## Background
We are a specialist maker of grounds-care machines and sell through dealers. Their customers clear drives, yards and footpaths, often before dawn, and want to do it without walking behind a machine. They need a battery-powered, six-wheeled snow plough robot, driven by radio remote control. We plan 300 a year at a middle price: cost matters, but dealers must be able to keep the machine running for years.

## Goals
- Clear a path at least 900 mm wide with the blade straight.
- Angle the blade at least 20 degrees to each side.
- Raise its edge at least 100 mm at any angle, with 10 kg of wet snow clinging to it.
- With the blade straight, follow dips of 20 mm and rises of 30 mm without the operator's help.
- Travel at 3.5 to 5 km/h, and hold a steady push of 700 N.
- Work for one hour on a charge, with a drive force of 400 N at the tyres for a third of the time and 120 N between.
- Light the work area, and carry a warning beacon.

## Constraints
- Pass a 1,100 mm gate with the blade straight. Parked like that, be at most 1,800 mm long and 900 mm high.
- Weigh at most 200 kg.
- The blade must stand 1,100 N straight on, and 830 N near either end.
- The supply is 24 V, charged at up to 10 A.
- The beacon fits a 24 mm DIN 14620 stem with a DIN ISO 4165 socket.
- Snow, slush, road salt, rough ground and frost to -15 °C.
- Everything stops when the signal is lost or an emergency stop is pressed. A dead machine can be pushed by hand.
- Dealers reach the batteries and electrics with hand tools, leaving wheels and blade in place.

The designer's answer:

## Grip sets the loads

1. **Size everything from tyre slip.** I plan for 184 kg. The 1,100 N push is then 1,100 / (184 × 9.81) = 0.61 of the weight, about what lugged tyres can grip. I place the 830 N at the outermost blade rib, 457 mm from the middle, where it twists the blade with 379 N m. For the lamp mast I assume five times its weight, since nothing is sprung.

## Turning and driving six wheels

2. **Skid steering.** A steered front axle would need its linkage where the plough frame is hinged. The outer axles are 796 mm apart and the track is 804 mm, so the machine can turn on the spot. The four outer wheels scrub: 4/6 × 1,805 N × 0.61 × 0.398 / 0.804 = 363 N a side, or 61 N m on 168 mm tyres.

3. **One motor a side, with chains to all three wheels.** Six wheel motors would need six brakes and six sets of leads, and a wheel on ice would waste its share. Chains send the torque to whichever wheel grips. A 24 V, 500 W wheelchair gearmotor gives 35 N m at 135 rpm and brings its own spring brake. Through 10 and 21 teeth at 95 % that is 70 N m and 64 rpm, or 4.1 km/h. Slip needs 1,100 × 0.168 / 2 = 92 N m a side; the current limit allows 116.

4. **Number 40 chain on 19 teeth.** If only a front wheel grips, its chain pulls 116 / 0.0386 = 3.0 kN, of 3.6 allowed. Acetal idlers take up 4 mm of slack. A jacking bolt slides each gearmotor to tension its own chain.

5. **20 mm axles in 42CrMo4.** Each runs in two sealed flange bearings, one on the tub wall and one on an inner rail, with the chains between. With half the machine on one wheel, 900 N × 115 mm bends the axle at 132 MPa. The step at the collar, the keyways and the chains' pull add to that, so its fatigue life has to be worked out before release.

## A tub below, a hood above

6. **A folded 3 mm tub carries everything.** Its walls, two 4 mm rails and the end walls form the chain bays. A tube frame with bolted panels would need more pieces, and covers for the chains as well. The 2 mm hood has open slots over the axles, so it lifts off after twelve bolts with wheels and plough in place.

7. **Two 12 V, 35 Ah sealed lead-acid blocks.** Lithium would be lighter, but 21 kg of battery adds 21 × 9.81 × 0.61 = 126 N of grip, and lead costs less. The planned duty draws about 21 A.

## Keeping the edge flat on the ground

8. **Hinge the push frame 160 mm up, so that it lies level when the edge touches.** The swivel axis is then upright and the blade lies flat at any angle. With the frame tilted 5 degrees, a blade turned 25 degrees would stand 1,000 × sin 25 × sin 5 = 37 mm higher at one end.

9. **An electric actuator with a slotted rod end.** Hydraulics would add a pump and oil for a force of 1,500 N. Blade, frame and snow need 9.81 × (16 × 0.34 + 6 × 0.15 + 10 × 0.39) = 100 N m; the actuator gives 1,500 N × 83 mm = 124 N m at its worst lever. A fixed joint would make the front wheels follow each bump, so the rod end has a 15 mm slot. At the edge that becomes 15 × 387 / 88 = 66 mm of float.

10. **The screw holds against digging in.** Pushing with the edge 26 mm down in a dip pulls it further down with 1,100 × 0.186 = 205 N m. Blade and frame add 62 N m by their weight, which makes 267 / 0.083 = 3.2 kN on the rod. The self-locking screw holds 6 kN.

11. **A second actuator angles the blade, through a shear pin.** The corner load puts 379 / 0.104 = 3,650 N on it. A brass pin with two 3.8 mm necks parts at about 5,300 N, before the actuator's 6,000 N. Brass varies, so samples of each batch must be broken first. A spring-tripped blade would also yield to a head-on blow, but needs another hinge and springs. I take the simpler pin; the head-on blow stays open.

12. **A blade of three flats in 3 mm steel.** The press brake that folds the tub also folds this, so no rolls are needed. Ribs and 30 mm tubes stiffen it behind. An 8 mm rubber edge in slots can be set down 10 mm as it wears.

13. **16 mm stainless pins in oil-filled bronze bushes.** The three pivots need no grease, and one bolted flag keeps each pin.

## Stopping, seeing and being seen

14. **Brakes that fall when power goes.** One contact of the stop button opens the main contactor's coil circuit, the other the brakes' only feed. A relay board stops every drive when the signal is lost, and must be armed again. The hand transmitter has its own latching stop button, which disarms the board, because the button on the tail is out of the operator's reach. The board also holds both sides to 1 km/h whenever either runs backwards, so that neither reversing nor a turn on the spot swings the tail at anyone at full speed. On packed snow, with a grip of 0.2, the machine then slides straight back by 0.28² / (2 × 9.81 × 0.2) = 0.02 m; from full speed it would slide 0.33 m, more than any bumper at the tail could give. A handle at the tail frees both brakes by cable.

15. **Electrics on a tray above the wet.** Fans cool the bay, and aluminium baffles turn their spray into the chain bays. Lamps stand on a short mast with the antenna behind them, clear of the steel hood. The beacon has the standard stem and socket.

16. **Leads with room to move.** Actuator leads pass glands in the bulkhead and hang in loops. The hood's leads meet in one plug on a slack loop, so the hood can rise before it is unplugged.

## Making 300 a year

- **Plates and folded sheets:** laser-cut, nearly all from S235, and folded where needed; most are welded and powder coated. No tooling has to be paid back. Flat parts want simple outlines, folded ones a constant inside radius.
- **Frame and blade tubes:** sawn square tube; the frame's elbows are mitred.
- **Axles, hubs, pins and rod end:** turned from bar. Keyways, flats and slots follow.
- **Pivot and hub bores:** reamed after welding, because heat moves them.
- **Tray and baffles:** 2 mm 5052 aluminium, laser-cut.
- **Rubber edge:** cut from sheet.
- **Relay board:** two-layer FR4, varnished against brine.
- **Bought:** gearmotors, actuators, batteries, bearings, chains, sprockets, wheels, bushes, controller, radio, fans, lamps and beacon.

## Assembly and service

1. Weld and coat chassis, hood, frame, blade, mast and hubs.
2. Fit the outer bearings, slide the axles in through their sprockets, then add keys, spacers and inner bearings.
3. Fit idlers and gearmotors, and close the chains.
4. Fit batteries, tray and baffles, and lay the leads.
5. Pin on the frame, swing actuator and blade, then the lift actuator.
6. Fit out the hood, plug it in and bolt it down.
7. Fit hubs and wheels.

For service, the hood opens the whole bay. The shear pin comes out after one clip, and the rubber edge after thirteen bolts.

## Check against the brief

- **Clearing width, 900 mm:** met, 1,000 mm straight.
- **Angle, 20 degrees:** met, 25 each way.
- **Raise, 100 mm:** met. The lowest corner clears 118 mm at full angle; a straight blade clears 244 mm. The torque for 10 kg of snow is there, with over a fifth in hand.
- **Dips and rises:** met, 26 mm down and 40 mm up.
- **Speed:** met, 4.1 km/h forwards; reversing is held to 1 km/h, which the buyer has still to be asked about.
- **Steady push, 700 N:** met on firm ground, where 2 × 70 / 0.168 = 833 N leaves 133 N for the tyres' rolling; in deep snow to be tested. At that torque the batteries last only about a quarter of an hour. On packed snow the push is missed: with a grip of 0.2 the tyres slip at 1,805 × 0.2 = 361 N, short even of the hour's 400 N. They need chains or studs that grip at 700 / 1,805 = 0.39 or more, still to be chosen and tested.
- **One hour's work:** missed in frost, and to be tested without it: it is just the blocks' one-hour rate, and frost will shorten it. Before release larger blocks must go in, sized for -15 °C. Still to be worked out are their size, a strap that passes between the cross tubes, and the leads above them. Blocks of twice the size take more than the 16 kg in hand, and their weight raises the loads from tyre slip.
- **Gate, length and height:** met, 1,000 mm wide, 792 mm high and 1,560 mm long, or up to 1,590 mm with the blade raised. That leaves 210 mm for the tail's bumper.
- **Mass, 200 kg:** missed with the blocks that frost calls for. It is 184 kg by estimate with the 35 Ah blocks; if frost halves their charge, blocks of twice the size add 21 kg and make it 205 kg, before the tail's bumper and the tyres' chains or studs. An aluminium hood would save about 13 kg; whether it can carry mast and beacon has to be worked out. To be weighed with the larger blocks.
- **Blade loads:** the actuators and the shear pin hold by the sums above; frame, blade and welds are to be tested.
- **Hand pushing:** not shown. With the brakes freed, the wheels must still turn the motors through their worm gears. The effort is to be tested; if it is too high, the gearmotors need a declutching lever.
- **Supply, beacon, lighting, stop and access:** met by layout; stop and signal loss to be tested. The hood's six lowest bolts lie behind the tyres and need a flat spanner.
- **Snow, slush, salt, rough ground and -15 °C:** to be tested.
- **Running for years:** not shown; the life of wearing parts is to be tested, and spares agreed with their makers.
- **Middle price:** not costed; parts and labour must be added up, and the buyer asked for a figure.

Weak spots I accept:
- At full angle the blade covers 906 mm, off centre, so the tyres on its leading side run over about 65 mm of uncleared snow.
- An angled blade bears on one end in a dip, because the frame is no longer level.

Two I do not accept. A head-on kerb strike finds no shear pin or spring; before release its force on blade and hinges must be worked out, or the blade given a tripping edge. And nothing senses obstacles; the operator must watch, and before dawn a child could be run down. The transmitter's stop button and the slow reverse lessen that risk but don't cure it. Before release the tail must have a contact bumper that also covers the rear tyres. Still to be worked out are its depth, from the stopping distance on packed snow, which has to be tested; its contact in the stop circuit; and a way past it to the isolator, the charge socket and the brake handle. Ahead, a sensor must stop the machine before it reaches anyone; its kind and range are open too. The model still has the 35 Ah blocks, and lacks the tail bumper, the sensor and the tyres' chains or studs.

design.py (build123d, millimetres) builds the pieces and their assembly, and ends with product, the parts list, where each made piece names the folder of its shop programs. Its other words: bodies: what moves as one, the first standing still; joins: how the copies of a body hold; joints: a tree, each at 0 in the pose drawn; loops: pins that close a linkage; couples: gears, screws, belts and cables; rolls: how it runs on the floor; cables: drawn only; order: each copy with the way it comes from, and how far; show: about six seconds of the product at work; along: threaded on before the wire is fixed; yearly: how many are made in a year; spec: the ratings, loads, sizes and flows of such a product; drives: what moves each axis; tools: tool points with their payload. Part 1 of 4:

FILE: design.py
"""Six-wheel remote-controlled snow plow robot. X forward, Y left, Z up; the origin lies on the ground between the middle wheels."""

from math import acos, asin, atan2, cos, degrees, hypot, pi, radians, sin, sqrt, tan

from build123d import *


SIDES = (1, -1)  # left, right
CLEAR = {3: 3.4, 4: 4.5, 5: 5.5, 6: 6.6, 8: 9, 10: 11}  # clearance holes, ISO 273
WASHER, WIDE_WASHER = {8: (8.4, 16, 1.6), 10: (10.5, 20, 2)}, (10.5, 30, 2.5)  # ISO 7089, ISO 7093
CLINCH = {4: (7.9, 2, 5.4), 6: (11, 4, 8.7)}  # body, its height, and the hole in the sheet
PLATE = 6  # lugs, flags and swivel plates
TAPE_W, TAPE_T, TAPE_GAP = 15, 3, 2  # foam tape, and the gap that it is squeezed into

# Wheels: 13 x 5.00-6 tyres on split rims with a 152 mm bead seat
AXLE_Z, AXLE_PITCH, TRACK_Y = 168, 398, 402
AXLE_XS = (-AXLE_PITCH, 0, AXLE_PITCH)
LUGS, LUG_WIDTH, CROWN_R, BEAD_R = 13, 10, 156, 76
RIM_T, RIM_R, RIM_WIDTH = 2, 90, 48
HUB_BOLT_R, RIM_BOLT_R, VALVE_R = 50, 57.5, 66
HUB_D, HUB_NECK_D, HUB_LENGTH, HUB_PILOT = 62, 40, 46, 12
HUB_FLANGE, HUB_FLANGE_T = 96, 10
HUB_Y = TRACK_Y - RIM_T + HUB_PILOT - HUB_LENGTH
END_WASHER_D, END_WASHER_T = 32, 5

# Hood, nose and tail
HOOD_T, HOOD_BEND_R, HOOD_Y, HOOD_X = 2, 2, 310, 551
DECK_X, DECK_Z, CREASE_Z, SKIRT_Z, APRON_Z = 497, 441, 265, 102, 112
HOOD_IN, CEILING_Z = HOOD_Y - HOOD_T, DECK_Z - HOOD_T
LIP, LIP_Z = 22, CEILING_Z - TAPE_GAP  # nose and tail turn in under the deck
SLOPE = degrees(atan2(HOOD_X - DECK_X, LIP_Z - CREASE_Z))
DOUBLER, DOUBLER_T, DOUBLER_FRONT = (85, 300), 4, 470  # under the mast
HOOD_BOLTS = [(0, 421), (504, 362), (-504, 362), (528, 152), (-528, 152), (-497, 295)]
AXLE_SLOT, SKIRT_HOLE, EAR_PAD = 116, 10, 24  # the skirts slide down over foam rings on the tub's ears
WINDOW_W, WINDOW_Z = 110, (232, 420)
NOTCH_W, NOTCH_Y, NOTCH_Z = 96, 189, 200
SERVICE_W, SERVICE_Z = 220, 235  # notch in the tail
REAR_SLOT = ((-474, 404), (-515, 276))
FAN_X, FAN_Z, FAN_SIZE, FAN_DEPTH, FAN_HOLES = -410, 357, 92, 25, 82.5  # 92 mm fan
GRILLE_RINGS, GRILLE_SLOT, GUARD_T = (12, 21, 30, 39), 4, 2
STOP_Y, STOP_Z, STOP_HOLE = -45, 378, 22.5  # IEC 60947-5-1 panel hole

# Chassis
TUB_T, TUB_BEND_R, FLOOR_Z, WALL_Z = 3, 3, 110, 232
TUB_Y, EAR_Z = HOOD_IN - TAPE_GAP, LIP_Z - HOOD_T
TUB_IN, FLOOR_TOP = TUB_Y - TUB_T, FLOOR_Z + TUB_T
BULKHEAD_X, REAR_WALL_X, REAR_WALL_Z = 480, -509, 260
HINGE_PAD, PAD_FACE = (84, 96), BULKHEAD_X + TUB_T + PLATE
TUB_X = (REAR_WALL_X - 10, PAD_FACE + 7)  # the floor leaves a land for the welds
RAIL_T, RAIL_Y, RAIL_Z, RAIL_TOP = 4, 182, 235, 314
RAIL_OUT = RAIL_Y + RAIL_T
CROSS_TUBE, TUBE_WALL, BOW_X, BOW_Z = 30, 2, 35, 429
PAD, PAD_Y, PAD_FREE = (20, 260, CEILING_Z - BOW_Z), 155, 15  # foam between bow and deck, drawn squeezed
AXLE_HOLE, ACCESS_HOLE, GROMMET_HOLE, GLAND_HOLE = 28, 24, 16, 12.5
BULKHEAD_GLANDS = [(-35, 285), (-35, 250)]
RELEASE, RELEASE_BUSH = (0, 215), (10, 24)  # the handle that frees both brakes

# Drive train
AXLE_D, AXLE_PLAY, HUB_PLAY, COLLAR_D, AXLE_START = 20, 0.02, 0.04, 25, 146
KEY, KEY_DEPTH, KEY_LENGTH, HUB_KEY_LENGTH, PINION_KEY_LENGTH = 6, 3.5, 28, 36, 22  # DIN 6885
KEY_TOP = AXLE_D / 2 - KEY_DEPTH + KEY
KEYWAY_TO = KEY_TOP + 0.3
BEARING_BOLTS, BEARING_FLANGE, BEARING_RING, BEARING_SCREW = 90, 11, (2.3, 33.3), 29  # UCFL204
COLLAR_Y = TUB_IN - BEARING_RING[0]
AXLE_END = HUB_Y + HUB_LENGTH - 1
HUB_KEY_Y = HUB_Y + HUB_LENGTH / 2
AXLE_THREAD = 20
CHAIN_PITCH, ROLLER_D, CHAIN_INSIDE, CHAIN_OUTSIDE, CHAIN_HEIGHT = 12.7, 7.92, 7.95, 14.4, 12  # ANSI 40, 3.6 kN allowed
COUPLING_TEETH, DRIVE_TEETH, PINION_TEETH, COUPLING_LINKS, DRIVE_LINKS = 19, 21, 10, 82, 38
TOOTH_W, SPROCKET_SCREW = CHAIN_INSIDE - 0.4, 15
SPROCKET_HUB, SPROCKET_LENGTH, PINION_HUB, PINION_LENGTH = 48, 30, 32, 24
SPACER_D, SPACER_WALL, SPACER_LENGTH = 25, 2, SPROCKET_LENGTH - 1  # sprockets and spacers fill the axle between its bearings' rings
STACK_END = TUB_IN - BEARING_RING[1]
CHAIN_Y = {chain: STACK_END - k * SPROCKET_LENGTH + TOOTH_W / 2 for chain, k in (("outer", 1), ("inner", 2))}
KEY_MIDDLE, PINION_KEY_MIDDLE = (SPROCKET_LENGTH - TOOTH_W) / 2, (PINION_LENGTH - TOOTH_W) / 2
KEYWAY_END = STACK_END + KEY / 2
MOTOR_X, MOTOR_Z, MOTOR_TRAVEL = -264, 211, 12
MOTOR_BOLTS, MOTOR_SHAFT, MOTOR_KEY, MOTOR_RISE, MOTOR_DEPTH = (80, 70), 17, 5, 45, 52
GEARBOX, GEARBOX_RISE, PINION_KEY_DEPTH = (110, 124, 88), 14, 3
ADJUSTER, ADJUSTER_T, ADJUSTER_X, ADJUSTER_Z, ADJUSTER_BOLT = (24, 30), 8, MOTOR_X - 77, 240, 35
IDLER_D, IDLER_BORE, IDLER_LENGTH, IDLER_AT, IDLER_TRAVEL = 36, 20.5, 69, 268, 54
IDLER_SLEEVE_D, IDLER_SLEEVE_WALL, IDLER_SLEEVE, IDLER_BOLT = 20, 4, IDLER_LENGTH + 1, 90
IDLER_XS = [x + IDLER_AT for x in AXLE_XS[:2]]
CHAIN_SLACK = (COUPLING_LINKS - COUPLING_TEETH) * CHAIN_PITCH - 2 * AXLE_PITCH  # 4 mm, for the clip link and the bearings' float
IDLER_LIFT = sqrt(2 * CHAIN_SLACK * IDLER_AT * (AXLE_PITCH - IDLER_AT) / AXLE_PITCH)  # of the upper strand, which is slack when pushing
IDLER_Z = AXLE_Z + CHAIN_PITCH / 2 / sin(pi / COUPLING_TEETH) + IDLER_LIFT - (CHAIN_HEIGHT + IDLER_D) / 2

# Batteries and electrics
BATTERY, BATTERY_XS, POST_Y = (131, 196, 170), (135.5, 266.5), 75  # U1 block
BATTERY_X, BATTERY_TOP = sum(BATTERY_XS) / 2, FLOOR_TOP + BATTERY[2]
STRAP_W, STRAP_T, STRAP_FOOT, STRAP_BOLT, STRAP_PAD = 40, 3, 45, 165, 140
CUSHION_T, CUSHION_GAP = 10, 6.5  # foam that takes up 2 mm more or less on each case
CUSHION_DRAWN = CUSHION_GAP + 0.5  # drawn squeezed
STRAP_HALF, STRAP_RISE, STOP_HALF = BATTERY[0] + CUSHION_GAP, BATTERY[2] + CUSHION_GAP, BATTERY[1] / 2 + CUSHION_GAP
STOP_ANGLE, STOP_LENGTH = 25, 240
TRAY_T, TRAY_X, TRAY_Z, TRAY_FLANGE = 2, (-465, -125), 320, 32
TRAY_SCREWS = [(-440, 300), (-150, 300)]
BAFFLE_X, BAFFLE_Z = (TRAY_X[0] - 5, TRAY_X[1]), (TRAY_Z - TRAY_FLANGE, 426)
UNITS = {  # middle on the tray, and the screw holes about it
    "Controller": ((-408, 30), [(x, y) for x in (-38, 22) for y in (-52, 52)]),
    "Converter": ((-408, 140), [(-42, 0), (42, 0)]),
    "Contactor": ((-425, -85), [(0, -32), (0, 32)]),
    "Hood socket": ((-415, -155), [(-28, 0), (28, 0)]),
    "Main fuse": ((-175, -145), [(-38, 0), (38, 0)]),
    "Fuse block": ((-295, -165), [(-37, 0), (37, 0)]),
    "Left breaker": ((-185, -55), [(-32, 0), (32, 0)]),
    "Right breaker": ((-185, -100), [(-32, 0), (32, 0)]),
    "Control box": ((-200, 78), [(x, y) for x in (-68, 68) for y in (-80, 80)]),
}
FOOT_T = 3  # of all these units
BOX, BOX_WALL, BOX_POSTS, BOX_BOSS, BOX_PORT_Z = (120, 200, 55), 3, (102, 182), 9, 30
BOARD, BOARD_T, BOARD_Y = (84, 140), 1.6, -12
BOARD_HOLES = [(s * 37, y) for s in SIDES for y in (-65, 0, 65)]
TERMINAL_X, TERMINAL_YS, HEADER_Y = 35, (-45, -15, 15, 45), 63
BOX_PORTS = [(s, BOARD_Y + y) for s in SIDES for y in TERMINAL_YS] + [(-1, 63)]
ISOLATOR_Y, CHARGER_Y, SERVICE_ROW = -50, 50, 180
ISOLATOR_HOLE, ISOLATOR_SCREWS, CHARGER_HOLE, CHARGER_SCREWS, PANEL_FLANGE = 26, 56, 24, 36, 10
JUNCTION, JUNCTION_AT, RECEIVER, RECEIVER_AT = (50, 40, 14), (-300, -12), (47, 26, 15), (350, 45)
LEAD_D, MAST_BORE, CLIP_DROP = 6, 8, 5.5
LAMP_CLIPS, FAN_CLIP = (-200, -40, 110, 300), (-350, 150)

# Push frame: U along the arms from the hinge, W square to its plane
HINGE_X, HINGE_Z, LIFT_POSE, SWING_POSE = 599, 160, 5, -2  # the edge meets the ground with the frame level, so it lies flat at any swing
ARM, ARM_WALL, ARM_Y, ARM_BACK, ELBOW_U, CRANK, DIAGONAL = 40, 3, 184, 22, 116, 56, 175
APEX_T, APEX_U, APEX_R, PIVOT_U = 5, 172, 36, 249
PIN_D, PIN_PLAY, PIN_LENGTH, PIN_SPIGOT, WELD_CHAMFER = 16, 0.1, 72, (12, 5), 2
SLEEVE_D, SLEEVE_HOLE, SLEEVE_BORE, HINGE_SLEEVE, PIVOT_SLEEVE = 24.8, 25, 20, 45, 53
BUSH_LENGTH, BUSH_FLANGE, BUSH_FLANGE_D, BUSH_PRESS = 18, 2, 24, 0.05  # flanged sintered bush 16 x 20 x 20
HINGE_PLAY, PIVOT_PLAY = 1, 0.5  # at each end
HINGE_GAP = HINGE_SLEEVE / 2 + BUSH_FLANGE + HINGE_PLAY
PIVOT_GAP = PIVOT_SLEEVE / 2 + BUSH_FLANGE + PIVOT_PLAY
HINGE_LUG_R, FLAG_R, FLAG_END_R = 26, 20, 15
FLAG_REACH, PIVOT_FLAG_TURN = 39, 42

# Actuators, 100 mm stroke
CLOSED, STROKE, ROD_D, EYE_HOLE, TUBE_END, MOTOR_OFFSET = 215, 100, 20, 8.3, 200, 40
LIFT_EYE, LIFT_PIN, ROD_END = (505, 356), (147, -10), 36
FLOAT = 15
ROD_END_D, ROD_END_FLATS, ROD_END_NOSE, ROD_END_SOCKET = 28, 24, 5, 12
ROD_END_Z, ROD_END_BORE = (-ROD_END - ROD_END_SOCKET, 10), (ROD_D + 0.2, ROD_END_SOCKET + ROD_D / 2 + 1)
SWING_EYE, SWING_PIN = (105, -247), (71, -91)
EYE_GAP = ROD_D / 2 + 0.5
REAR_EYE, EYE_PLAY, LIFT_LUG_T = 12, 0.1, 5
E_CLIP = {6: (12, 0.7), 9: (18.5, 1.1)}  # DIN 6799, by its groove: outside and thickness
CLIP_PLAY, CLIP_LAND = 0.1, 1.7
SHEAR_PIN_D, SHEAR_NECK, SHEAR_GROOVE = 8, 3.8, 1.3  # parts at 5300 N, below the 6000 N that the actuator holds
SHEAR_PLANE, SHEAR_GRIP = (ROD_D / 2 + EYE_GAP) / 2, PIVOT_GAP + PLATE + CLIP_PLAY
SHEAR_CLIP_GROOVE = E_CLIP[6][1] + CLIP_PLAY
SHEAR_HALF = SHEAR_GRIP + SHEAR_CLIP_GROOVE + CLIP_LAND
BOSS_D, BOSS_LENGTH = 20, PIVOT_GAP - EYE_GAP
CLEVIS_WEB, CLEVIS_DEPTH, CLEVIS_TURN = 22, 15, 131

# Blade: P forward of the swivel
BLADE_W, SKIN_T, SKIN_BEND_R, SKIN_P, FOLD_W, CORNER_R = 1000, 3, 3, 104, 56, 50
UPPER, UPPER_LEAN, LOWER, LOWER_LEAN = 95, 18, 72, 18
RIB_T, RIB_BACK, RIB_YS = 4, 50, (137, 397, 457)
BLADE_TUBE, BLADE_TUBE_P, BLADE_TUBE_W, TUBE_PROUD = 30, 69, 54, 4
BLADE_TUBE_Y = (RIB_YS[0] - RIB_T / 2 - TUBE_PROUD, RIB_YS[2] + RIB_T / 2 + TUBE_PROUD)
SCRAPER, SCRAPER_T, STRIP, STRIP_T = (26, 109), 8, (29, 69), 6  # from the lower fold
STRIP_HOLES = [-485, *range(-450, 451, 90), 485]
STRIP_ROW, SCRAPER_SQUEEZE = sum(STRIP) / 2, 1
SCRAPER_WEAR = 10  # slots let the worn rubber be set down

# Mast, lamps and beacon
MAST_X, MAST_TOP, POST, MAST_FOOT, MAST_FOOT_T, MAST_BOLTS = 452, 657, 40, (50, 124), 6, 47
GROMMET_ROOM = 24  # in foot and doubler, round the deck's grommet
BAR, BAR_T = (52, 296, 25), 3
POST_PORT_Z, POST_VENT = 612, 6
ANTENNA_Y, ANTENNA_Z, ANTENNA_WHIP = 80, 640, 55  # upright behind the lamp bar, in the open above the deck
LAMP_Y, LAMP_RISE, LAMP, LAMP_PIVOT = 119, 85, (140, 100), 22
BEACON_X, BEACON_Z, BEACON_BOLTS = -394, 533, 44
STEM_D, STEM_WALL, STEM_TOP, STEM_CAP_Z = 24, 2, 575, 508  # DIN 14620 spigot
SOCKET_COLLAR, SOCKET_LENGTH, PLUG_D, PLUG_LENGTH = 2, 36, 12, 24  # DIN ISO 4165 socket in its top
SOCKET_BODY, SOCKET_RIBS, SOCKET_GRIP = 19.6, 6, 20.08  # its crush ribs, 20.5 across when new, grip any raw bore; drawn pressed in
SADDLE, SADDLE_T, SADDLE_RISE, SADDLE_TOP = (32, 114), 3, 12, 17

# Folded sections: the corners of one face, with the sheet to the left of the way along them
TUB_SECTION = [(-TUB_Y, EAR_Z), (-TUB_Y, FLOOR_Z), (TUB_Y, FLOOR_Z), (TUB_Y, EAR_Z)]
HOOD_SECTION = [(HOOD_Y, SKIRT_Z), (HOOD_Y, DECK_Z), (-HOOD_Y, DECK_Z), (-HOOD_Y, SKIRT_Z)]
END_SECTION = [(HOOD_X, SKIRT_Z), (HOOD_X, CREASE_Z), (DECK_X, LIP_Z), (DECK_X - LIP, LIP_Z)]
REAR_SECTION = [(REAR_WALL_X, FLOOR_TOP), (REAR_WALL_X, REAR_WALL_Z), (HOOD_T - HOOD_X, REAR_WALL_Z)]
TRAY_SECTION = [(RAIL_OUT + TRAY_T, -TRAY_FLANGE), (RAIL_OUT + TRAY_T, 0), (-RAIL_OUT - TRAY_T, 0), (-RAIL_OUT - TRAY_T, -TRAY_FLANGE)]
STRAP_SECTION = [(-STRAP_HALF - STRAP_FOOT, 0), (-STRAP_HALF, 0), (-STRAP_HALF, STRAP_RISE), (STRAP_HALF, STRAP_RISE), (STRAP_HALF, 0), (STRAP_HALF + STRAP_FOOT, 0)]
BAR_SECTION = [(BAR[0] / 2, -BAR[2]), (BAR[0] / 2, 0), (-BAR[0] / 2, 0), (-BAR[0] / 2, -BAR[2])]
SADDLE_SECTION = [(-SADDLE[1] / 2, 0), (-SADDLE_TOP - SADDLE_RISE, 0), (-SADDLE_TOP, SADDLE_RISE), (SADDLE_TOP, SADDLE_RISE), (SADDLE_TOP + SADDLE_RISE, 0), (SADDLE[1] / 2, 0)]
SKIN_SECTION = [
    (SKIN_P + LOWER * sin(radians(LOWER_LEAN)), -FOLD_W - LOWER * cos(radians(LOWER_LEAN))),
    (SKIN_P, -FOLD_W),
    (SKIN_P, FOLD_W),
    (SKIN_P + UPPER * sin(radians(UPPER_LEAN)), FOLD_W + UPPER * cos(radians(UPPER_LEAN))),
]
# The blade's lower flat: x down the slope from the fold, z out of its face
LOWER_FLAT = Plane(origin=(SKIN_P, 0, -FOLD_W), x_dir=(sin(radians(LOWER_LEAN)), 0, -cos(radians(LOWER_LEAN))), z_dir=(cos(radians(LOWER_LEAN)), 0, sin(radians(LOWER_LEAN))))
STOP_SEAT = Plane(origin=(-HOOD_X + (STOP_Z - CREASE_Z) * tan(radians(SLOPE)), STOP_Y, STOP_Z), x_dir=(0, 1, 0), z_dir=(-cos(radians(SLOPE)), 0, sin(radians(SLOPE))))

BASE = (Align.CENTER, Align.CENTER, Align.MIN)
HANG = (Align.CENTER, Align.CENTER, Align.MAX)


def folded(corners, thickness, radius, plane):
    """The section of a folded sheet, with one inside radius at every bend."""
    points = [Vector(c) for c in corners]
    ways = [(b - a).normalized() for a, b in zip(points, points[1:])]
    lefts = [Vector(-w.Y, w.X) for w in ways]
    edges = []
    for depth in (0, thickness):
        start = points[0] + lefts[0] * depth
        for k, corner in enumerate(points[1:-1]):
            turn = 1 if ways[k].cross(ways[k + 1]).Z > 0 else -1
            face_radius = radius + thickness if turn > 0 else radius
            setback = face_radius * tan(radians(ways[k].get_angle(ways[k + 1])) / 2)
            enter = corner - ways[k] * setback + lefts[k] * depth
            leave = corner + ways[k + 1] * setback + lefts[k + 1] * depth
            edges += [Edge.make_line(start, enter), Edge.make_tangent_arc(enter, ways[k], leave)]
            start = leave
        edges.append(Edge.make_line(start, points[-1] + lefts[-1] * depth))
    edges += [Edge.make_line(points[k], points[k] + lefts[k] * thickness) for k in (0, -1)]
    return plane * Face(Wire(edges))


def tangent(point, centre, radius, side):
    """Where a line from the point touches the circle."""
    away = Vector(point) - Vector(centre)
    angle = atan2(away.Y, away.X) + side * acos(radius / away.length)
    return (centre[0] + radius * cos(angle), centre[1] + radius * sin(angle))


def polar(radius, angle):
    return Vector(radius * cos(radians(angle)), radius * sin(radians(angle)))


def square_tube(size, wall=TUBE_WALL):
    with BuildSketch() as section:
        RectangleRounded(size, size, 2 * wall)
        RectangleRounded(size - 2 * wall, size - 2 * wall, wall, mode=Mode.SUBTRACT)
    return section.sketch


MOTOR_HOLES = [(MOTOR_X + a * MOTOR_BOLTS[0] / 2, MOTOR_Z + GEARBOX_RISE + b * MOTOR_BOLTS[1] / 2) for a in SIDES for b in SIDES]
BEARING_HOLES = [(x + s * BEARING_BOLTS / 2, AXLE_Z) for x in AXLE_XS for s in SIDES]
FAN_SCREWS = [(FAN_X + a * FAN_HOLES / 2, FAN_Z + b * FAN_HOLES / 2) for a in SIDES for b in SIDES]
TRAY_HOLES = [(x + u, y + v) for (x, y), holes in UNITS.values() for u, v in holes]


# ---------------------------------------------------------------- chassis


def make_tub():
    ear_x, ear_top = HOOD_X, HOOD_X - (EAR_Z - CREASE_Z) * tan(radians(SLOPE))
    low = FLOOR_Z + 4 * TUB_T
    with BuildPart() as tub:
        extrude(folded(TUB_SECTION, TUB_T, TUB_BEND_R, Plane.YZ), amount=HOOD_X, both=True)
        with BuildSketch(Plane.XZ):  # the walls rise into ears, which carry nose, tail and hood
            Polygon(
                (TUB_X[0], FLOOR_Z - 1), (TUB_X[1], FLOOR_Z - 1), (TUB_X[1], low), (ear_x, low), (ear_x, CREASE_Z), (ear_top, EAR_Z),
                (440, EAR_Z), (440, WALL_Z + 35), (420, WALL_Z), (80, WALL_Z), (60, WALL_Z + 35), (60, EAR_Z), (-25, EAR_Z), (-25, WALL_Z + 35),
                (-45, WALL_Z), (-445, WALL_Z), (-465, WALL_Z + 35), (-465, EAR_Z), (-ear_top, EAR_Z), (-ear_x, CREASE_Z), (-ear_x, low), (TUB_X[0], low),
                align=None)
            with Locations(*[(x, AXLE_Z) for x in AXLE_XS]):
                Circle(AXLE_HOLE / 2, mode=Mode.SUBTRACT)
            with Locations(*BEARING_HOLES):
                Circle(CLEAR[10] / 2, mode=Mode.SUBTRACT)
            with Locations(*HOOD_BOLTS):
                Circle(CLEAR[8] / 2, mode=Mode.SUBTRACT)
            with Locations(*MOTOR_HOLES[1::2]):  # for the driver
                Circle(ACCESS_HOLE / 2, mode=Mode.SUBTRACT)
            with Locations(*[(x, WALL_Z) for x in IDLER_XS]):
                SlotCenterToCenter(IDLER_TRAVEL, ACCESS_HOLE, rotation=90, mode=Mode.SUBTRACT)
        extrude(amount=HOOD_Y, both=True, mode=Mode.INTERSECT)
        with BuildSketch(Plane.XY.offset(FLOOR_Z)):
            with Locations(*[(BATTERY_X + s * STRAP_BOLT, 0) for s in SIDES]):
                Circle(CLEAR[8] / 2)
            with GridLocations(2 * BULKHEAD_X - 60, 245, 2, 3):  # drains
                Circle(4)
        extrude(amount=TUB_T, mode=Mode.SUBTRACT)
    return tub.part


def cross_wall(top):
    """A wall across the tub, its corners clear of the bends."""
    with BuildSketch() as wall:
        with Locations((0, FLOOR_TOP)):
            Rectangle(2 * TUB_IN, top - FLOOR_TOP, align=(Align.CENTER, Align.MIN))
        chamfer(wall.vertices().group_by(Axis.Y)[0], TUB_BEND_R + 1)
    return wall.sketch


def make_bulkhead():
    with BuildPart() as bulkhead:
        with BuildSketch():
            add(cross_wall(EAR_Z))
            with Locations(*BULKHEAD_GLANDS):
                Circle(GLAND_HOLE / 2, mode=Mode.SUBTRACT)
        extrude(amount=TUB_T)
    return bulkhead.part


def make_rear_wall():
    """Its flange reaches back to the tail, and keeps snow and fingers from the chains."""
    with BuildPart() as wall:
        extrude(folded(REAR_SECTION, TUB_T, TUB_BEND_R, Plane.XZ), amount=TUB_IN, both=True)
        with BuildSketch(Plane.YZ):
            add(cross_wall(EAR_Z))
            with Locations(RELEASE):
                Circle(CLEAR[10] / 2, mode=Mode.SUBTRACT)
            for y, hole, screws in ((ISOLATOR_Y, ISOLATOR_HOLE, ISOLATOR_SCREWS), (CHARGER_Y, CHARGER_HOLE, CHARGER_SCREWS)):
                with Locations((y, SERVICE_ROW)):
                    Circle(hole / 2, mode=Mode.SUBTRACT)
                    with GridLocations(screws, 0, 2, 1):
                        Circle(CLEAR[4] / 2, mode=Mode.SUBTRACT)
        extrude(amount=-HOOD_X, mode=Mode.INTERSECT)
    return wall.part


def make_rail():
    hump = [(IDLER_XS[1] + x, RAIL_Z + z) for x, z in ((45, 0), (20, 25), (-20, 25), (-45, 0))]
    with BuildPart() as rail:
        with BuildSketch():
            Polygon(
                (REAR_WALL_X, FLOOR_TOP), (BULKHEAD_X, FLOOR_TOP), (BULKHEAD_X, RAIL_Z), *hump, (TRAY_X[1] + 40, RAIL_Z), (TRAY_X[1], RAIL_TOP),
                (TRAY_X[0], RAIL_TOP), (TRAY_X[0] - 25, RAIL_Z), (REAR_WALL_X, RAIL_Z), align=None)
            with Locations(*[(x, AXLE_Z) for x in AXLE_XS]):
                Circle(AXLE_HOLE / 2, mode=Mode.SUBTRACT)
            with Locations(*BEARING_HOLES):
                Circle(CLEAR[10] / 2, mode=Mode.SUBTRACT)
            with Locations(*MOTOR_HOLES):
                SlotCenterToCenter(MOTOR_TRAVEL, CLEAR[8], mode=Mode.SUBTRACT)
            with Locations((MOTOR_X, MOTOR_Z)):
                SlotCenterToCenter(MOTOR_TRAVEL, AXLE_HOLE, mode=Mode.SUBTRACT)
            with Locations(*[(x, IDLER_Z) for x in IDLER_XS]):
                SlotCenterToCenter(IDLER_TRAVEL, CLEAR[10], rotation=90, mode=Mode.SUBTRACT)
            with Locations((150, AXLE_Z)):  # lightening
                SlotOverall(140, 60, mode=Mode.SUBTRACT)
            with Locations((ADJUSTER_X - 5, ADJUSTER_Z + 10)):  # a spanner reaches the adjuster from the chain bay
                RectangleRounded(85, 66, 10, align=(Align.MAX, Align.CENTER), mode=Mode.SUBTRACT)
            with Locations(*TRAY_SCREWS):
                Circle(CLINCH[6][2] / 2, mode=Mode.SUBTRACT)
        extrude(amount=RAIL_T)
    return rail.part


def make_adjuster_lug():
    """Stands on the rail; its bolt pushes the gearmotor forward, against the chain's pull."""
    with BuildPart() as lug:
        with BuildSketch() as plate:
            Rectangle(*ADJUSTER)
            fillet(plate.vertices().group_by(Axis.X)[-1], 6)
            Circle(8 / 2, mode=Mode.SUBTRACT)  # M8
        extrude(amount=ADJUSTER_T)
    return lug.part


def make_cross_tube():
    with BuildPart() as tube:
        extrude(square_tube(CROSS_TUBE), amount=2 * TUB_IN)
        with Locations(Plane.YZ.offset(-CROSS_TUBE / 2) * Pos(0, TUB_IN)):  # vent
            Cylinder(2, TUBE_WALL, align=BASE, mode=Mode.SUBTRACT)
    return tube.part


def make_hinge_pad():
    """Takes the push of two lugs across the bulkhead to the rail and the floor."""
    with BuildPart() as pad:
        with BuildSketch():
            RectangleRounded(*HINGE_PAD, 4)
        extrude(amount=PLATE)
    return pad.part


def make_hinge_lug():
    """About the hinge's axis; its root stands on the pad."""
    root = PAD_FACE - HINGE_X
    top, bottom = (root, 38), (root, -HINGE_LUG_R)
    with BuildPart() as lug:
        with BuildSketch():
            Circle(HINGE_LUG_R)
            Polygon(top, bottom, (0, -HINGE_LUG_R), tangent(top, (0, 0), HINGE_LUG_R, -1), align=None)
            Circle(PIN_D / 2, mode=Mode.SUBTRACT)
            with Locations((-FLAG_REACH, 0)):
                Circle(6 / 2, mode=Mode.SUBTRACT)  # M6
        extrude(amount=PLATE)
    return lug.part


def make_lift_lug():
    root, radius = BULKHEAD_X + TUB_T - LIFT_EYE[0], 13
    top, bottom = (root, 22), (root, -22)
    with BuildPart() as lug:
        with BuildSketch():
            Circle(radius)
            Polygon(top, bottom, tangent(bottom, (0, 0), radius, 1), tangent(top, (0, 0), radius, -1), align=None)
            Circle(REAR_EYE / 2 + 0.15, mode=Mode.SUBTRACT)
        extrude(amount=LIFT_LUG_T)
    return lug.part


def make_battery_stop():
    with BuildPart() as stop:
        with BuildSketch():
            Rectangle(STOP_ANGLE, TUB_T, align=Align.MIN)
            Rectangle(TUB_T, STOP_ANGLE, align=Align.MIN)
        extrude(amount=STOP_LENGTH)
    return stop.part


def make_battery_strap():
    with BuildPart() as strap:
        extrude(folded(STRAP_SECTION, STRAP_T, STRAP_T, Plane.XZ), amount=STRAP_W / 2, both=True)
        with GridLocations(2 * STRAP_BOLT, 0, 2, 1):
            Hole(CLEAR[8] / 2)
    return strap.part


def make_tray():
    with BuildPart() as tray:
        extrude(folded(TRAY_SECTION, TRAY_T, TRAY_T, Plane.YZ.offset(TRAY_X[0])), amount=TRAY_X[1] - TRAY_X[0], dir=(1, 0, 0))
        with Locations(*TRAY_HOLES):
            Hole(CLINCH[4][2] / 2)
        with BuildSketch(Plane.XZ):
            with Locations(*[(x, z - TRAY_Z) for x, z in TRAY_SCREWS]):
                Circle(CLEAR[6] / 2)
        extrude(amount=TUB_Y, both=True, mode=Mode.SUBTRACT)
    return tray.part


def make_baffle():
    """Stands between fan and tray: spray runs down it into the chain bay, and the hood's lead stays off the chain."""
    with BuildPart() as baffle:
        with BuildSketch():
            with Locations((sum(BAFFLE_X) / 2, sum(BAFFLE_Z) / 2)):
                RectangleRounded(BAFFLE_X[1] - BAFFLE_X[0], BAFFLE_Z[1] - BAFFLE_Z[0], 10)
            with Locations(*TRAY_SCREWS):
                Circle(CLEAR[6] / 2, mode=Mode.SUBTRACT)
        extrude(amount=TRAY_T)
    return baffle.part


def make_relay_board():
    with BuildPart() as board:
        with BuildSketch():
            Rectangle(*BOARD)
            with Locations(*BOARD_HOLES):
                Circle(3.2 / 2, mode=Mode.SUBTRACT)
        extrude(amount=BOARD_T)
    return board.part


# ---------------------------------------------------------------- axles and hubs: the axle's z is the distance from the robot's middle plane


def make_axle():
    seat, hub_seat = (AXLE_D - AXLE_PLAY) / 2, (AXLE_D - HUB_PLAY) / 2
    with BuildPart() as axle:
        with BuildSketch(Plane.XZ) as half:
            Polygon(
                (0, AXLE_START), (seat, AXLE_START), (seat, COLLAR_Y), (COLLAR_D / 2, COLLAR_Y), (COLLAR_D / 2, HUB_Y), (hub_seat, HUB_Y),
                (hub_seat, AXLE_END), (0, AXLE_END), align=None)
            chamfer([v for v in half.vertices() if v.X > 0 and v.Y in (AXLE_START, AXLE_END)], 1)
            chamfer([v for v in half.vertices() if v.X > AXLE_D / 2], 0.5)
        revolve(axis=Axis.Z)
        with Locations((0, 0, AXLE_END)):
            Hole(8 / 2, AXLE_THREAD)  # M8
            Hole(6.8 / 2, AXLE_THREAD + 5)
        with BuildSketch(Plane.YZ.offset(AXLE_D / 2 - KEY_DEPTH)):
            with Locations((0, AXLE_START)):  # open, so that the sprockets' keys slide in
                SlotOverall(2 * (KEYWAY_END - AXLE_START), KEY, rotation=90)
            with Locations((0, HUB_KEY_Y)):
                SlotOverall(HUB_KEY_LENGTH, KEY, rotation=90)
        extrude(amount=KEY, mode=Mode.SUBTRACT)
    return axle.part


def make_axle_spacer():
    with BuildPart() as tube:
        Cylinder(SPACER_D / 2, SPACER_LENGTH, align=BASE)
        Hole(SPACER_D / 2 - SPACER_WALL)
    return tube.part


def make_hub_boss():
    neck = HUB_LENGTH - HUB_PILOT
    with BuildPart() as boss:
        with BuildSketch(Plane.XZ) as half:
            Polygon((AXLE_D / 2, 0), (HUB_NECK_D / 2, 0), (HUB_NECK_D / 2, neck), (HUB_D / 2, neck), (HUB_D / 2, HUB_LENGTH), (AXLE_D / 2, HUB_LENGTH), align=None)
            chamfer([v for v in half.vertices() if v.Y in (0, HUB_LENGTH)], 0.5)
        revolve(axis=Axis.Z)
        Box(KEYWAY_TO, KEY, HUB_LENGTH, align=(Align.MIN, Align.CENTER, Align.MIN), mode=Mode.SUBTRACT)
    return boss.part


def make_hub_flange():
    with BuildPart() as flange:
        with BuildSketch():
            RectangleRounded(HUB_FLANGE, HUB_FLANGE, 13, rotation=45)
            Circle(HUB_NECK_D / 2 + 0.15, mode=Mode.SUBTRACT)
            with PolarLocations(HUB_BOLT_R, 4):
                Circle(10 / 2, mode=Mode.SUBTRACT)  # M10
        extrude(amount=HUB_FLANGE_T)
    return flange.part


def make_end_washer():
    with BuildPart() as washer:
        Cylinder(END_WASHER_D / 2, END_WASHER_T, align=BASE)
        Hole(CLEAR[8] / 2)
    return washer.part


def make_idler():
    with BuildPart() as idler:
        Cylinder(IDLER_D / 2, IDLER_LENGTH, align=BASE)
        chamfer(idler.edges().filter_by(GeomType.CIRCLE), 1)
        Hole(IDLER_BORE / 2)
    return idler.part


def make_idler_sleeve():  # the bolt clamps it to the rail, and the idler turns on it
    with BuildPart() as tube:
        Cylinder(IDLER_SLEEVE_D / 2, IDLER_SLEEVE, align=BASE)
        Hole(IDLER_SLEEVE_D / 2 - IDLER_SLEEVE_WALL)
    return tube.part


# ---------------------------------------------------------------- hood, nose and tail


def make_hood():
    """Deck and skirts; it lifts straight off, with wheels and plow in place."""
    shoulder = CEILING_Z - HOOD_BEND_R
    with BuildSketch() as grille:
        for radius in GRILLE_RINGS[::-1]:
            Circle(radius + GRILLE_SLOT / 2)
            Circle(radius - GRILLE_SLOT / 2, mode=Mode.SUBTRACT)
        with PolarLocations(0, 3, start_angle=90):
            Rectangle(FAN_SIZE, 4, align=(Align.MIN, Align.CENTER), mode=Mode.SUBTRACT)
    with BuildPart() as hood:
        extrude(folded(HOOD_SECTION, HOOD_T, HOOD_BEND_R, Plane.YZ), amount=HOOD_X, both=True)
        with BuildSketch(Plane.XZ):
            Polygon(
                (-HOOD_X, SKIRT_Z), (HOOD_X, SKIRT_Z), (HOOD_X, CREASE_Z), (DECK_X, shoulder), (DECK_X, DECK_Z + 1),
                (-DECK_X, DECK_Z + 1), (-DECK_X, shoulder), (-HOOD_X, CREASE_Z), align=None)
            with Locations(*[(x, SKIRT_Z) for x in AXLE_XS]):  # the hood drops over the axles
                RectangleRounded(AXLE_SLOT, 2 * (AXLE_Z + 24 - SKIRT_Z), 15, mode=Mode.SUBTRACT)
            with Locations(*HOOD_BOLTS):
                Circle(SKIRT_HOLE / 2, mode=Mode.SUBTRACT)
            with Locations(*FAN_SCREWS):
                Circle(CLEAR[4] / 2, mode=Mode.SUBTRACT)
            with Locations((FAN_X, FAN_Z)):
                add(grille.sketch, mode=Mode.SUBTRACT)
            SlotCenterPoint((Vector(REAR_SLOT[0]) + Vector(REAR_SLOT[1])) / 2, REAR_SLOT[0], 4, mode=Mode.SUBTRACT)
        extrude(amount=HOOD_Y + 1, both=True, mode=Mode.INTERSECT)
        with BuildSketch(Plane.XY.offset(DECK_Z)):
            for x, bolts in ((MAST_X, MAST_BOLTS), (BEACON_X, BEACON_BOLTS)):
                with Locations((x, 0)):
                    Circle(GROMMET_HOLE / 2)
                    with GridLocations(0, 2 * bolts, 1, 2):
                        Circle(CLEAR[8] / 2)
        extrude(amount=-HOOD_T, mode=Mode.SUBTRACT)
    return hood.part


def make_doubler():
    with BuildPart() as plate:
        with BuildSketch():
            with Locations((DOUBLER_FRONT - DOUBLER[0] / 2 - MAST_X, 0)):
                RectangleRounded(*DOUBLER, 10)
            add(mast_holes(), mode=Mode.SUBTRACT)
        extrude(amount=DOUBLER_T)
    return plate.part


def end_panel():
    """What nose and tail share: the crease, the lip and the raised lower edge."""
    with BuildPart() as panel:
        extrude(folded(END_SECTION, HOOD_T, HOOD_BEND_R, Plane.XZ), amount=TUB_IN, both=True)
        with BuildSketch(Plane.YZ):
            with Locations((0, SKIRT_Z)):
                Rectangle(2 * HOOD_IN - 36, 2 * (APRON_Z - SKIRT_Z))
        extrude(amount=HOOD_X, mode=Mode.SUBTRACT)
    return panel.part


def sloped_face():
    return Plane(origin=(HOOD_X, 0, CREASE_Z), x_dir=(0, 1, 0), z_dir=(cos(radians(SLOPE)), 0, sin(radians(SLOPE))))


def up_slope(z):
    return (z - CREASE_Z) / cos(radians(SLOPE))


def make_nose():
    with BuildPart() as nose:
        add(end_panel())
        with BuildSketch(sloped_face()) as window:
            Rectangle(WINDOW_W, up_slope(WINDOW_Z[1]), align=(Align.CENTER, Align.MIN))
            fillet(window.vertices().group_by(Axis.Y)[-1], 18)
        extrude(amount=-2 * HOOD_T, mode=Mode.SUBTRACT)
        with BuildSketch(Plane.YZ.offset(HOOD_X)):
            with Locations((0, CREASE_Z)):
                RectangleRounded(WINDOW_W, 2 * (CREASE_Z - WINDOW_Z[0]), 5)
            with Locations(*[(s * NOTCH_Y, SKIRT_Z) for s in SIDES]):
                RectangleRounded(NOTCH_W, 2 * (NOTCH_Z - SKIRT_Z), 3)
        extrude(amount=-2 * HOOD_T, mode=Mode.SUBTRACT)
    return nose.part


def make_tail():
    """Built facing forward, like the nose."""
    with BuildPart() as tail:
        add(end_panel())
        with BuildSketch(sloped_face()):
            with Locations((-STOP_Y, up_slope(STOP_Z))):
                Circle(STOP_HOLE / 2)
        extrude(amount=-HOOD_T, mode=Mode.SUBTRACT)
        with BuildSketch(Plane.YZ.offset(HOOD_X)):
            with Locations((0, SKIRT_Z)):
                RectangleRounded(SERVICE_W, 2 * (SERVICE_Z - SKIRT_Z), 15)
        extrude(amount=-HOOD_T, mode=Mode.SUBTRACT)
    return tail.part


def mast_holes():
    with BuildSketch() as holes:
        Circle(GROMMET_ROOM / 2)
        with GridLocations(0, 2 * MAST_BOLTS, 1, 2):
            Circle(CLEAR[8] / 2)
    return holes.sketch


def make_mast_foot():
    with BuildPart() as foot:
        with BuildSketch():
            RectangleRounded(*MAST_FOOT, 4)
            add(mast_holes(), mode=Mode.SUBTRACT)
        extrude(amount=MAST_FOOT_T)
    return foot.part


POST_LENGTH, POST_PORT = (z - DECK_Z - MAST_FOOT_T for z in (MAST_TOP - BAR_T, POST_PORT_Z))


def make_mast_post():
    with BuildPart() as post:
        extrude(square_tube(POST), amount=POST_LENGTH)
        with Locations(Plane.YZ.offset(-POST / 2) * Pos(0, POST_PORT)):  # the leads leave at the back
            Cylinder(GROMMET_HOLE / 2, TUBE_WALL, align=BASE, mode=Mode.SUBTRACT)
        with Locations(Plane.XZ.offset(POST / 2) * Pos(0, POST_PORT)):
            Cylinder(POST_VENT / 2, TUBE_WALL, align=HANG, mode=Mode.SUBTRACT)
    return post.part


def make_lamp_bar():
    with BuildPart() as bar:
        extrude(folded(BAR_SECTION, BAR_T, BAR_T, Plane.XZ), amount=BAR[1] / 2, both=True)
        with GridLocations(0, 2 * LAMP_Y, 1, 2):
            Hole(CLEAR[8] / 2)
        with Locations(Plane.YZ.offset(-BAR[0] / 2) * Pos(ANTENNA_Y, ANTENNA_Z - MAST_TOP)):
            Cylinder(CLEAR[6] / 2, BAR_T, align=BASE, mode=Mode.SUBTRACT)
    return bar.part


def make_beacon_foot():
    with BuildPart() as foot:
        extrude(folded(SADDLE_SECTION, SADDLE_T, SADDLE_T, Plane.YZ), amount=SADDLE[0] / 2, both=True)
        Hole(GROMMET_HOLE / 2)
        with GridLocations(0, 2 * BEACON_BOLTS, 1, 2):
            Hole(CLEAR[8] / 2)
    return foot.part


STEM_Z = DECK_Z + SADDLE_RISE + SADDLE_T
STEM_LENGTH = STEM_TOP - SOCKET_COLLAR - STEM_Z


def make_beacon_stem():
    with BuildPart() as stem:
        Cylinder(STEM_D / 2, STEM_LENGTH, align=BASE)
        Hole(STEM_D / 2 - STEM_WALL)
    return stem.part


# ---------------------------------------------------------------- push frame


def mitred(start, end, start_mitre, end_mitre):
    """Plan of a length of the frame's tube."""
    half = ARM / 2
    a, b = half * tan(radians(start_mitre)), half * tan(radians(end_mitre))
    with BuildSketch() as plan:
        Polygon((start - a, -half), (end - b, -half), (end + b, half), (start + a, half), align=None)
    return plan.sketch


def make_arm():
    with BuildPart() as arm:
        extrude(Plane.YZ * square_tube(ARM, ARM_WALL), amount=ELBOW_U + ARM, both=True)
        extrude(mitred(-ARM_BACK, ELBOW_U, 0, CRANK / 2), amount=ARM, both=True, mode=Mode.INTERSECT)
        with Locations(Plane.XZ):
            Hole(SLEEVE_HOLE / 2)
    return arm.part


def make_diagonal():
    with BuildPart() as diagonal:
        extrude(Plane.YZ * square_tube(ARM, ARM_WALL), amount=DIAGONAL + ARM, both=True)
        extrude(mitred(0, DIAGONAL, -CRANK / 2, 0), amount=ARM, both=True, mode=Mode.INTERSECT)
    return diagonal.part


def make_apex_plate():
    way, out = polar(1, -CRANK), polar(ARM / 2, 90 - CRANK)
    elbow = Vector(ELBOW_U, ARM_Y)
    heel = elbow + way * ((APEX_U - ELBOW_U + out.X) / way.X)
    toe, waist = elbow + way * (DIAGONAL - 5) + out, Vector(PIVOT_U, APEX_R)
    with BuildPart() as plate:
        with BuildSketch():
            with BuildLine():
                Polyline((APEX_U, 0), heel - out, heel + out, toe)
                TangentArc(toe, waist, tangent=way)
                RadiusArc(waist, (PIVOT_U + APEX_R, 0), APEX_R)
                mirror(about=Plane.XZ)
            make_face()
            with Locations((PIVOT_U, 0)):
                Circle(SLEEVE_HOLE / 2 + 0.05, mode=Mode.SUBTRACT)
        extrude(amount=APEX_T)
    return plate.part


def sleeve(length):
    with BuildPart() as tube:
        Cylinder(SLEEVE_D / 2, length, align=BASE)
        chamfer(tube.edges().filter_by(GeomType.CIRCLE), 0.5)
        Hole(SLEEVE_BORE / 2)
    return tube.part


def make_hinge_sleeve():
    return sleeve(HINGE_SLEEVE)


def make_pivot_sleeve():
    return sleeve(PIVOT_SLEEVE)


def make_bush():  # bought, its pores filled with oil
    with BuildPart() as bush:
        Cylinder((SLEEVE_BORE + BUSH_PRESS) / 2, BUSH_LENGTH, align=HANG)
        chamfer(bush.edges().sort_by(Axis.Z)[0], 0.5)
        Cylinder(BUSH_FLANGE_D / 2, BUSH_FLANGE, align=BASE)
        Hole(PIN_D / 2)
    return bush.part


def make_pivot_pin():
    with BuildPart() as pin:
        Cylinder((PIN_D - PIN_PLAY) / 2, PIN_LENGTH, align=HANG)
        chamfer(pin.edges().sort_by(Axis.Z)[0], 1)
        Cylinder(PIN_SPIGOT[0] / 2, PIN_SPIGOT[1], align=BASE)
        chamfer(pin.edges().sort_by(Axis.Z)[-1], WELD_CHAMFER)  # the plug weld is dressed flush
    return pin.part


def make_pivot_flag():
    """The plate that keeps a pin: welded to it, and held by one bolt."""
    lean = 90 - degrees(asin((FLAG_R - FLAG_END_R) / FLAG_REACH))
    with BuildPart() as plate:
        with BuildSketch():
            with BuildLine():
                big = CenterArc((0, 0), FLAG_R, lean, 360 - 2 * lean)
                small = CenterArc((FLAG_REACH, 0), FLAG_END_R, -lean, 2 * lean)
                Line(big @ 0, small @ 1)
                Line(big @ 1, small @ 0)
            make_face()
            Circle(PIN_SPIGOT[0] / 2 + 0.1, mode=Mode.SUBTRACT)
            with Locations((FLAG_REACH, 0)):
                Circle(CLEAR[6] / 2, mode=Mode.SUBTRACT)
        extrude(amount=PLATE)
    return plate.part


def make_rod_lug():
    """Hooks over the upper apex plate; the rod end's cross bolt clears it at full float."""
    radius, deck = 13, ARM / 2 + APEX_T
    crest, foot = (APEX_U - 2, deck + 8), (APEX_U, -deck)
    with BuildPart() as lug:
        with BuildSketch():
            with Locations(LIFT_PIN):
                Circle(radius)
            Polygon(tangent(crest, LIFT_PIN, radius, 1), tangent(foot, LIFT_PIN, radius, -1), foot, (APEX_U, deck), (APEX_U + 20, deck), (APEX_U + 16, deck + 8), crest, align=None)
            with Locations(LIFT_PIN):
                Circle(EYE_HOLE / 2, mode=Mode.SUBTRACT)
        extrude(amount=PLATE)
    return lug.part


def make_swing_lug():
    """Leans forward from the right arm, square to the actuator."""
    radius, face = 12, -ARM_Y - ARM / 2
    front, back = (SWING_EYE[0] - 18, face), (SWING_EYE[0] - 62, face)
    with BuildPart() as lug:
        with BuildSketch():
            with Locations(SWING_EYE):
                Circle(radius)
            Polygon(front, back, tangent(back, SWING_EYE, radius, 1), tangent(front, SWING_EYE, radius, -1), align=None)
            with Locations(SWING_EYE):
                Circle(EYE_HOLE / 2, mode=Mode.SUBTRACT)
        extrude(amount=APEX_T)
    return lug.part


def make_clevis_web():
    """Stands between the swing lugs, behind the eye."""
    with BuildPart() as web:
        Box(2 * EYE_GAP, CLEVIS_WEB, APEX_T, align=BASE)
    return web.part


def make_rod_end():
    """Sleeve on the lift actuator's rod, about the pin in the frame; the plow hangs at the end of its slot."""
    with BuildPart() as end:
        with Locations((0, 0, ROD_END_Z[0])):
            Cylinder(ROD_END_D / 2, ROD_END_Z[1] - ROD_END_Z[0], align=BASE)
            chamfer(end.edges().filter_by(GeomType.CIRCLE).sort_by(Axis.Z)[-1], ROD_END_NOSE)
            Cylinder(ROD_END_BORE[0] / 2, ROD_END_BORE[1], align=BASE, mode=Mode.SUBTRACT)
        with Locations(*[(0, s * (ROD_END_FLATS + ROD_END_D) / 2, 0) for s in SIDES]):
            Box(ROD_END_D, ROD_END_D, 4 * ROD_END, mode=Mode.SUBTRACT)
        with BuildSketch(Plane.XZ):
            with Locations((0, -FLOAT / 2)):
                SlotCenterToCenter(FLOAT, EYE_HOLE, rotation=90)
            with Locations((0, -ROD_END)):
                Circle(EYE_HOLE / 2)
        extrude(amount=ROD_END_D, both=True, mode=Mode.SUBTRACT)
    return end.part


def distance_tube(d, length):
    with BuildPart() as tube:
        Cylinder(d / 2, length, align=BASE)
        chamfer(tube.edges().filter_by(GeomType.CIRCLE), 0.5)
        Hole(EYE_HOLE / 2)
    return tube.part


def make_pin_boss():  # welded to a swivel plate, it bears the pin close to the rod
    return distance_tube(BOSS_D, BOSS_LENGTH)


def make_eye_sleeve():  # the bolt clamps it between the lugs, and the actuator turns on it
    return distance_tube(REAR_EYE - EYE_PLAY, 2 * EYE_GAP)


def make_swing_pin():  # a shear pin, necked on both sides of the rod: a kerb breaks it, and spares the actuator
    with BuildPart() as pin:
        Cylinder(SHEAR_PIN_D / 2, 2 * SHEAR_HALF)
        chamfer(pin.edges().filter_by(GeomType.CIRCLE), 0.5)
        with BuildSketch(Plane.XZ):
            for d, width, z in ((SHEAR_NECK, SHEAR_GROOVE, SHEAR_PLANE), (6, SHEAR_CLIP_GROOVE, SHEAR_GRIP + SHEAR_CLIP_GROOVE / 2)):
                with Locations(*[(d / 2, s * z) for s in SIDES]):
                    Rectangle(SHEAR_PIN_D, width, align=(Align.MIN, Align.CENTER))
        revolve(axis=Axis.Z, mode=Mode.SUBTRACT)
    return pin.part


# ---------------------------------------------------------------- blade


def make_blade_skin():
    with BuildPart() as skin:
        extrude(folded(SKIN_SECTION, SKIN_T, SKIN_BEND_R, Plane.XZ), amount=BLADE_W / 2, both=True)
        fillet([e for e in skin.edges() if e.length < SKIN_T + 0.1 and e.center().Z > FOLD_W + UPPER / 2], CORNER_R)
        with BuildSketch(LOWER_FLAT):
            with Locations(*[(STRIP_ROW, y) for y in STRIP_HOLES]):
                Circle(CLEAR[6] / 2)
        extrude(amount=-SKIN_T, mode=Mode.SUBTRACT)
    return skin.part


def rib_outline():
    back = SKIN_P - SKIN_T
    upper = Vector(back, FOLD_W + SKIN_T * tan(radians(UPPER_LEAN / 2)))
    lower = Vector(back, -FOLD_W - SKIN_T * tan(radians(LOWER_LEAN / 2)))
    knee = BLADE_TUBE_W + BLADE_TUBE / 2 + 4
    tip, toe = upper + polar(UPPER - 6, 90 - UPPER_LEAN), lower + polar(STRIP_ROW - 13, LOWER_LEAN - 90)
    with BuildSketch() as rib:
        Polygon((RIB_BACK, -knee), toe + polar(4, 180 + LOWER_LEAN), toe, lower, upper, tip, tip + polar(4, 180 - UPPER_LEAN), (RIB_BACK, knee), align=None)
        fillet(rib.vertices().group_by(Axis.X)[0], 5)
        with Locations(*[(BLADE_TUBE_P, s * BLADE_TUBE_W) for s in SIDES]):
            RectangleRounded(BLADE_TUBE + 0.3, BLADE_TUBE + 0.3, 2 * TUBE_WALL, mode=Mode.SUBTRACT)
    return rib.sketch


def make_outer_rib():
    with BuildPart() as rib:
        extrude(rib_outline(), amount=RIB_T)
    return rib.part


def make_inner_rib():
    with BuildPart() as rib:
        with BuildSketch():
            add(rib_outline())
            with Locations((RIB_BACK, 0)):  # way for the swing actuator
                RectangleRounded(80, 48, 10, mode=Mode.SUBTRACT)
        extrude(amount=RIB_T)
    return rib.part


def make_blade_tube():
    with BuildPart() as tube:
        extrude(square_tube(BLADE_TUBE), amount=BLADE_TUBE_Y[1] - BLADE_TUBE_Y[0])
    return tube.part

def make_swivel_plate():
    front, half, nose = SKIN_P - SKIN_T, RIB_YS[0] - RIB_T / 2, 30
    throat, horn = polar(nose, 98), (-4, 95)
    with BuildPart() as plate:
        with BuildSketch():
            with BuildLine():
                Polyline((front, 0), (front, half), (66, half), horn, (11, 77))
                ThreePointArc((11, 77), (18, 55), throat)
                RadiusArc(throat, (-nose, 0), -nose)
                mirror(about=Plane.XZ)
            make_face()
            Circle(PIN_D / 2, mode=Mode.SUBTRACT)
            with Locations(polar(FLAG_REACH, PIVOT_FLAG_TURN)):
                Circle(6 / 2, mode=Mode.SUBTRACT)  # M6
            with Locations(SWING_PIN):
                Circle(EYE_HOLE / 2, mode=Mode.SUBTRACT)
        extrude(amount=PLATE)
    return plate.part


def edge_strip(span, thickness, hole, travel=0):
    with BuildPart() as strip:
        with BuildSketch():
            with Locations((sum(span) / 2, 0)):
                RectangleRounded(span[1] - span[0], BLADE_W, 2)
            with Locations(*[(STRIP_ROW - travel / 2, y) for y in STRIP_HOLES]):
                if travel:
                    SlotCenterToCenter(travel, hole, mode=Mode.SUBTRACT)
                else:
                    Circle(hole / 2, mode=Mode.SUBTRACT)
        extrude(amount=thickness)
    return strip.part


def make_scraper():
    return edge_strip(SCRAPER, SCRAPER_T, 8, SCRAPER_WEAR)


def make_clamp_strip():
    return edge_strip(STRIP, STRIP_T, 6)  # M6


# ---------------------------------------------------------------- standard parts

HEXAGON = {4: (7, 2.8), 6: (10, 4), 8: (13, 5.3), 10: (16, 6.4)}  # across flats, head
LOCK_NUT = {4: (3.2, 5), 6: (5.2, 7), 8: (6.8, 9.2), 10: (8.4, 11.4)}
PAN_HEAD = {3: (5.6, 2.4), 4: (8, 3.1)}


def hexagon(across, height):
    """A hexagon with its upper corners turned off."""
    with BuildPart() as prism:
        with BuildSketch():
            RegularPolygon(across / 2, 6, major_radius=False)
        extrude(amount=height)
        with BuildSketch(Plane.XZ):
            Polygon((0, 0), (across * 0.6, 0), (across * 0.6, height - across * 0.08), (across * 0.48, height), (0, height), align=None)
        revolve(axis=Axis.Z, mode=Mode.INTERSECT)
    return prism.part


def make_bolt(d, length):
    with BuildPart() as bolt:
        add(hexagon(*HEXAGON[d]))
        Cylinder(d / 2, length, align=HANG)
    return bolt.part


def make_flange_bolt(d, length):
    with BuildPart() as bolt:
        Cylinder(14.2 / 2, 1.1, align=BASE)
        add(hexagon(HEXAGON[d][0], 6.6))
        Cylinder(d / 2, length, align=HANG)
    return bolt.part


def make_carriage_bolt(d, length):
    """Its square neck keeps it from turning in a slot."""
    with BuildPart() as bolt:
        with BuildSketch(Plane.XZ):
            with BuildLine():
                Polyline((0, 5.4), (0, 0), (12, 0), (12, 1))
                TangentArc((0, 5.4), (12, 1), tangent=(1, 0))
            make_face()
        revolve(axis=Axis.Z)
        Box(d + 0.5, d + 0.5, 3.5, align=HANG)
        Cylinder(d / 2, length, align=HANG)
    return bolt.part


def make_e_clip(groove):
    outside, thickness = E_CLIP[groove]
    with BuildPart() as clip:
        Cylinder(outside / 2, thickness, align=BASE)
        Hole(groove / 2)
        Box(outside, groove * 0.85, thickness, align=(Align.MIN, Align.CENTER, Align.MIN), mode=Mode.SUBTRACT)
    return clip.part


CLEVIS_GRIP = 2 * (EYE_GAP + LIFT_LUG_T) + CLIP_PLAY
CLEVIS_PIN = CLEVIS_GRIP + E_CLIP[9][1] + CLIP_PLAY + CLIP_LAND


def make_clevis_pin():
    radius, groove = (REAR_EYE - EYE_PLAY) / 2, CLEVIS_PIN - CLIP_LAND
    with BuildPart() as pin:
        with BuildSketch(Plane.XZ) as half:
            Polygon(
                (0, 2), (8, 2), (8, 0), (radius, 0), (radius, -CLEVIS_GRIP), (9 / 2, -CLEVIS_GRIP), (9 / 2, -groove), (radius, -groove),
                (radius, -CLEVIS_PIN), (0, -CLEVIS_PIN), align=None)
            chamfer(half.vertices().group_by(Axis.Y)[0].sort_by(Axis.X)[-1], 0.8)
        revolve(axis=Axis.Z)
    return pin.part


def make_nut(d, across, height):
    with BuildPart() as nut:
        add(hexagon(across, height))
        Hole(d / 2)
    return nut.part


def make_lock_nut(d):
    with BuildPart() as nut:
        add(hexagon(HEXAGON[d][0], LOCK_NUT[d][0]))
        Cylinder(HEXAGON[d][0] * 0.45, LOCK_NUT[d][1], align=BASE)
        Hole(d / 2)
    return nut.part


def make_washer(bore, outside, thickness):
    with BuildPart() as washer:
        Cylinder(outside / 2, thickness, align=BASE)
        Hole(bore / 2)
    return washer.part


def make_set_screw(d, length):
    with BuildPart() as screw:
        Cylinder(d / 2, length, align=HANG)
        with BuildSketch():
            RegularPolygon(d / 4, 6, major_radius=False)
        extrude(amount=-2, mode=Mode.SUBTRACT)
    return screw.part


def make_pan_screw(d, length):
    across, height = PAN_HEAD[d]
    with BuildPart() as screw:
        Cylinder(across / 2, height, align=BASE)
        chamfer(screw.edges().sort_by(Axis.Z)[-1], height * 0.45)
        Cylinder(d / 2, length, align=HANG)
        with Locations((0, 0, height)):
            Box(d, d / 5, height / 2, align=HANG, mode=Mode.SUBTRACT)
            Box(d / 5, d, height / 2, align=HANG, mode=Mode.SUBTRACT)
    return screw.part


def make_weld_nut():
    with BuildPart() as nut:
        add(hexagon(13, 10))
        Cylinder(22.5 / 2, 1.5, align=BASE)
        Hole(8 / 2)
    return nut.part


def make_clinch_nut(d):
    body, height, shank = CLINCH[d]
    with BuildPart() as nut:
        Cylinder(body / 2, height, align=BASE)
        Cylinder(shank / 2, 0.9, align=HANG)
        Hole(d / 2)
    return nut.part


def make_gland():
    with BuildPart() as gland:
        with BuildSketch(Plane.XZ):
            Polygon((0, -8), (6, -8), (6, 5.5), (8.35, 5.5), (8.35, 16), (6, 22), (0, 22), align=None)
        revolve(axis=Axis.Z)
        add(hexagon(15, 3.5))
        Hole(6.6 / 2)
    return gland.part


def make_grommet(wall, bore, head=2):
    """Pushed in from +z, through a wall that begins at z = 0."""
    with BuildPart() as grommet:
        with BuildSketch(Plane.XZ):
            groove, barb, lip = (GROMMET_HOLE / 2 + more for more in (0, 0.5, 2.5))
            Polygon((bore / 2, -6), (groove - 1.5, -6), (barb, -1), (barb, 0), (groove, 0), (groove, wall), (lip, wall), (lip, wall + head), (bore / 2, wall + head), align=None)
        revolve(axis=Axis.Z)
    return grommet.part


def make_key(size, length, form):
    """Form A has round ends, form B square ones."""
    with BuildPart() as key:
        with BuildSketch(Plane.YZ):
            (SlotOverall if form == "A" else Rectangle)(length, size, rotation=90)
        extrude(amount=size)
    return key.part


# ---------------------------------------------------------------- bought wheels

RIM_OUTSIDE = [(HUB_D / 2 + 0.25, 0), (67, 0), (74, 7), (BEAD_R, 37), (79, 42), (87, 43), (RIM_R, 46)]
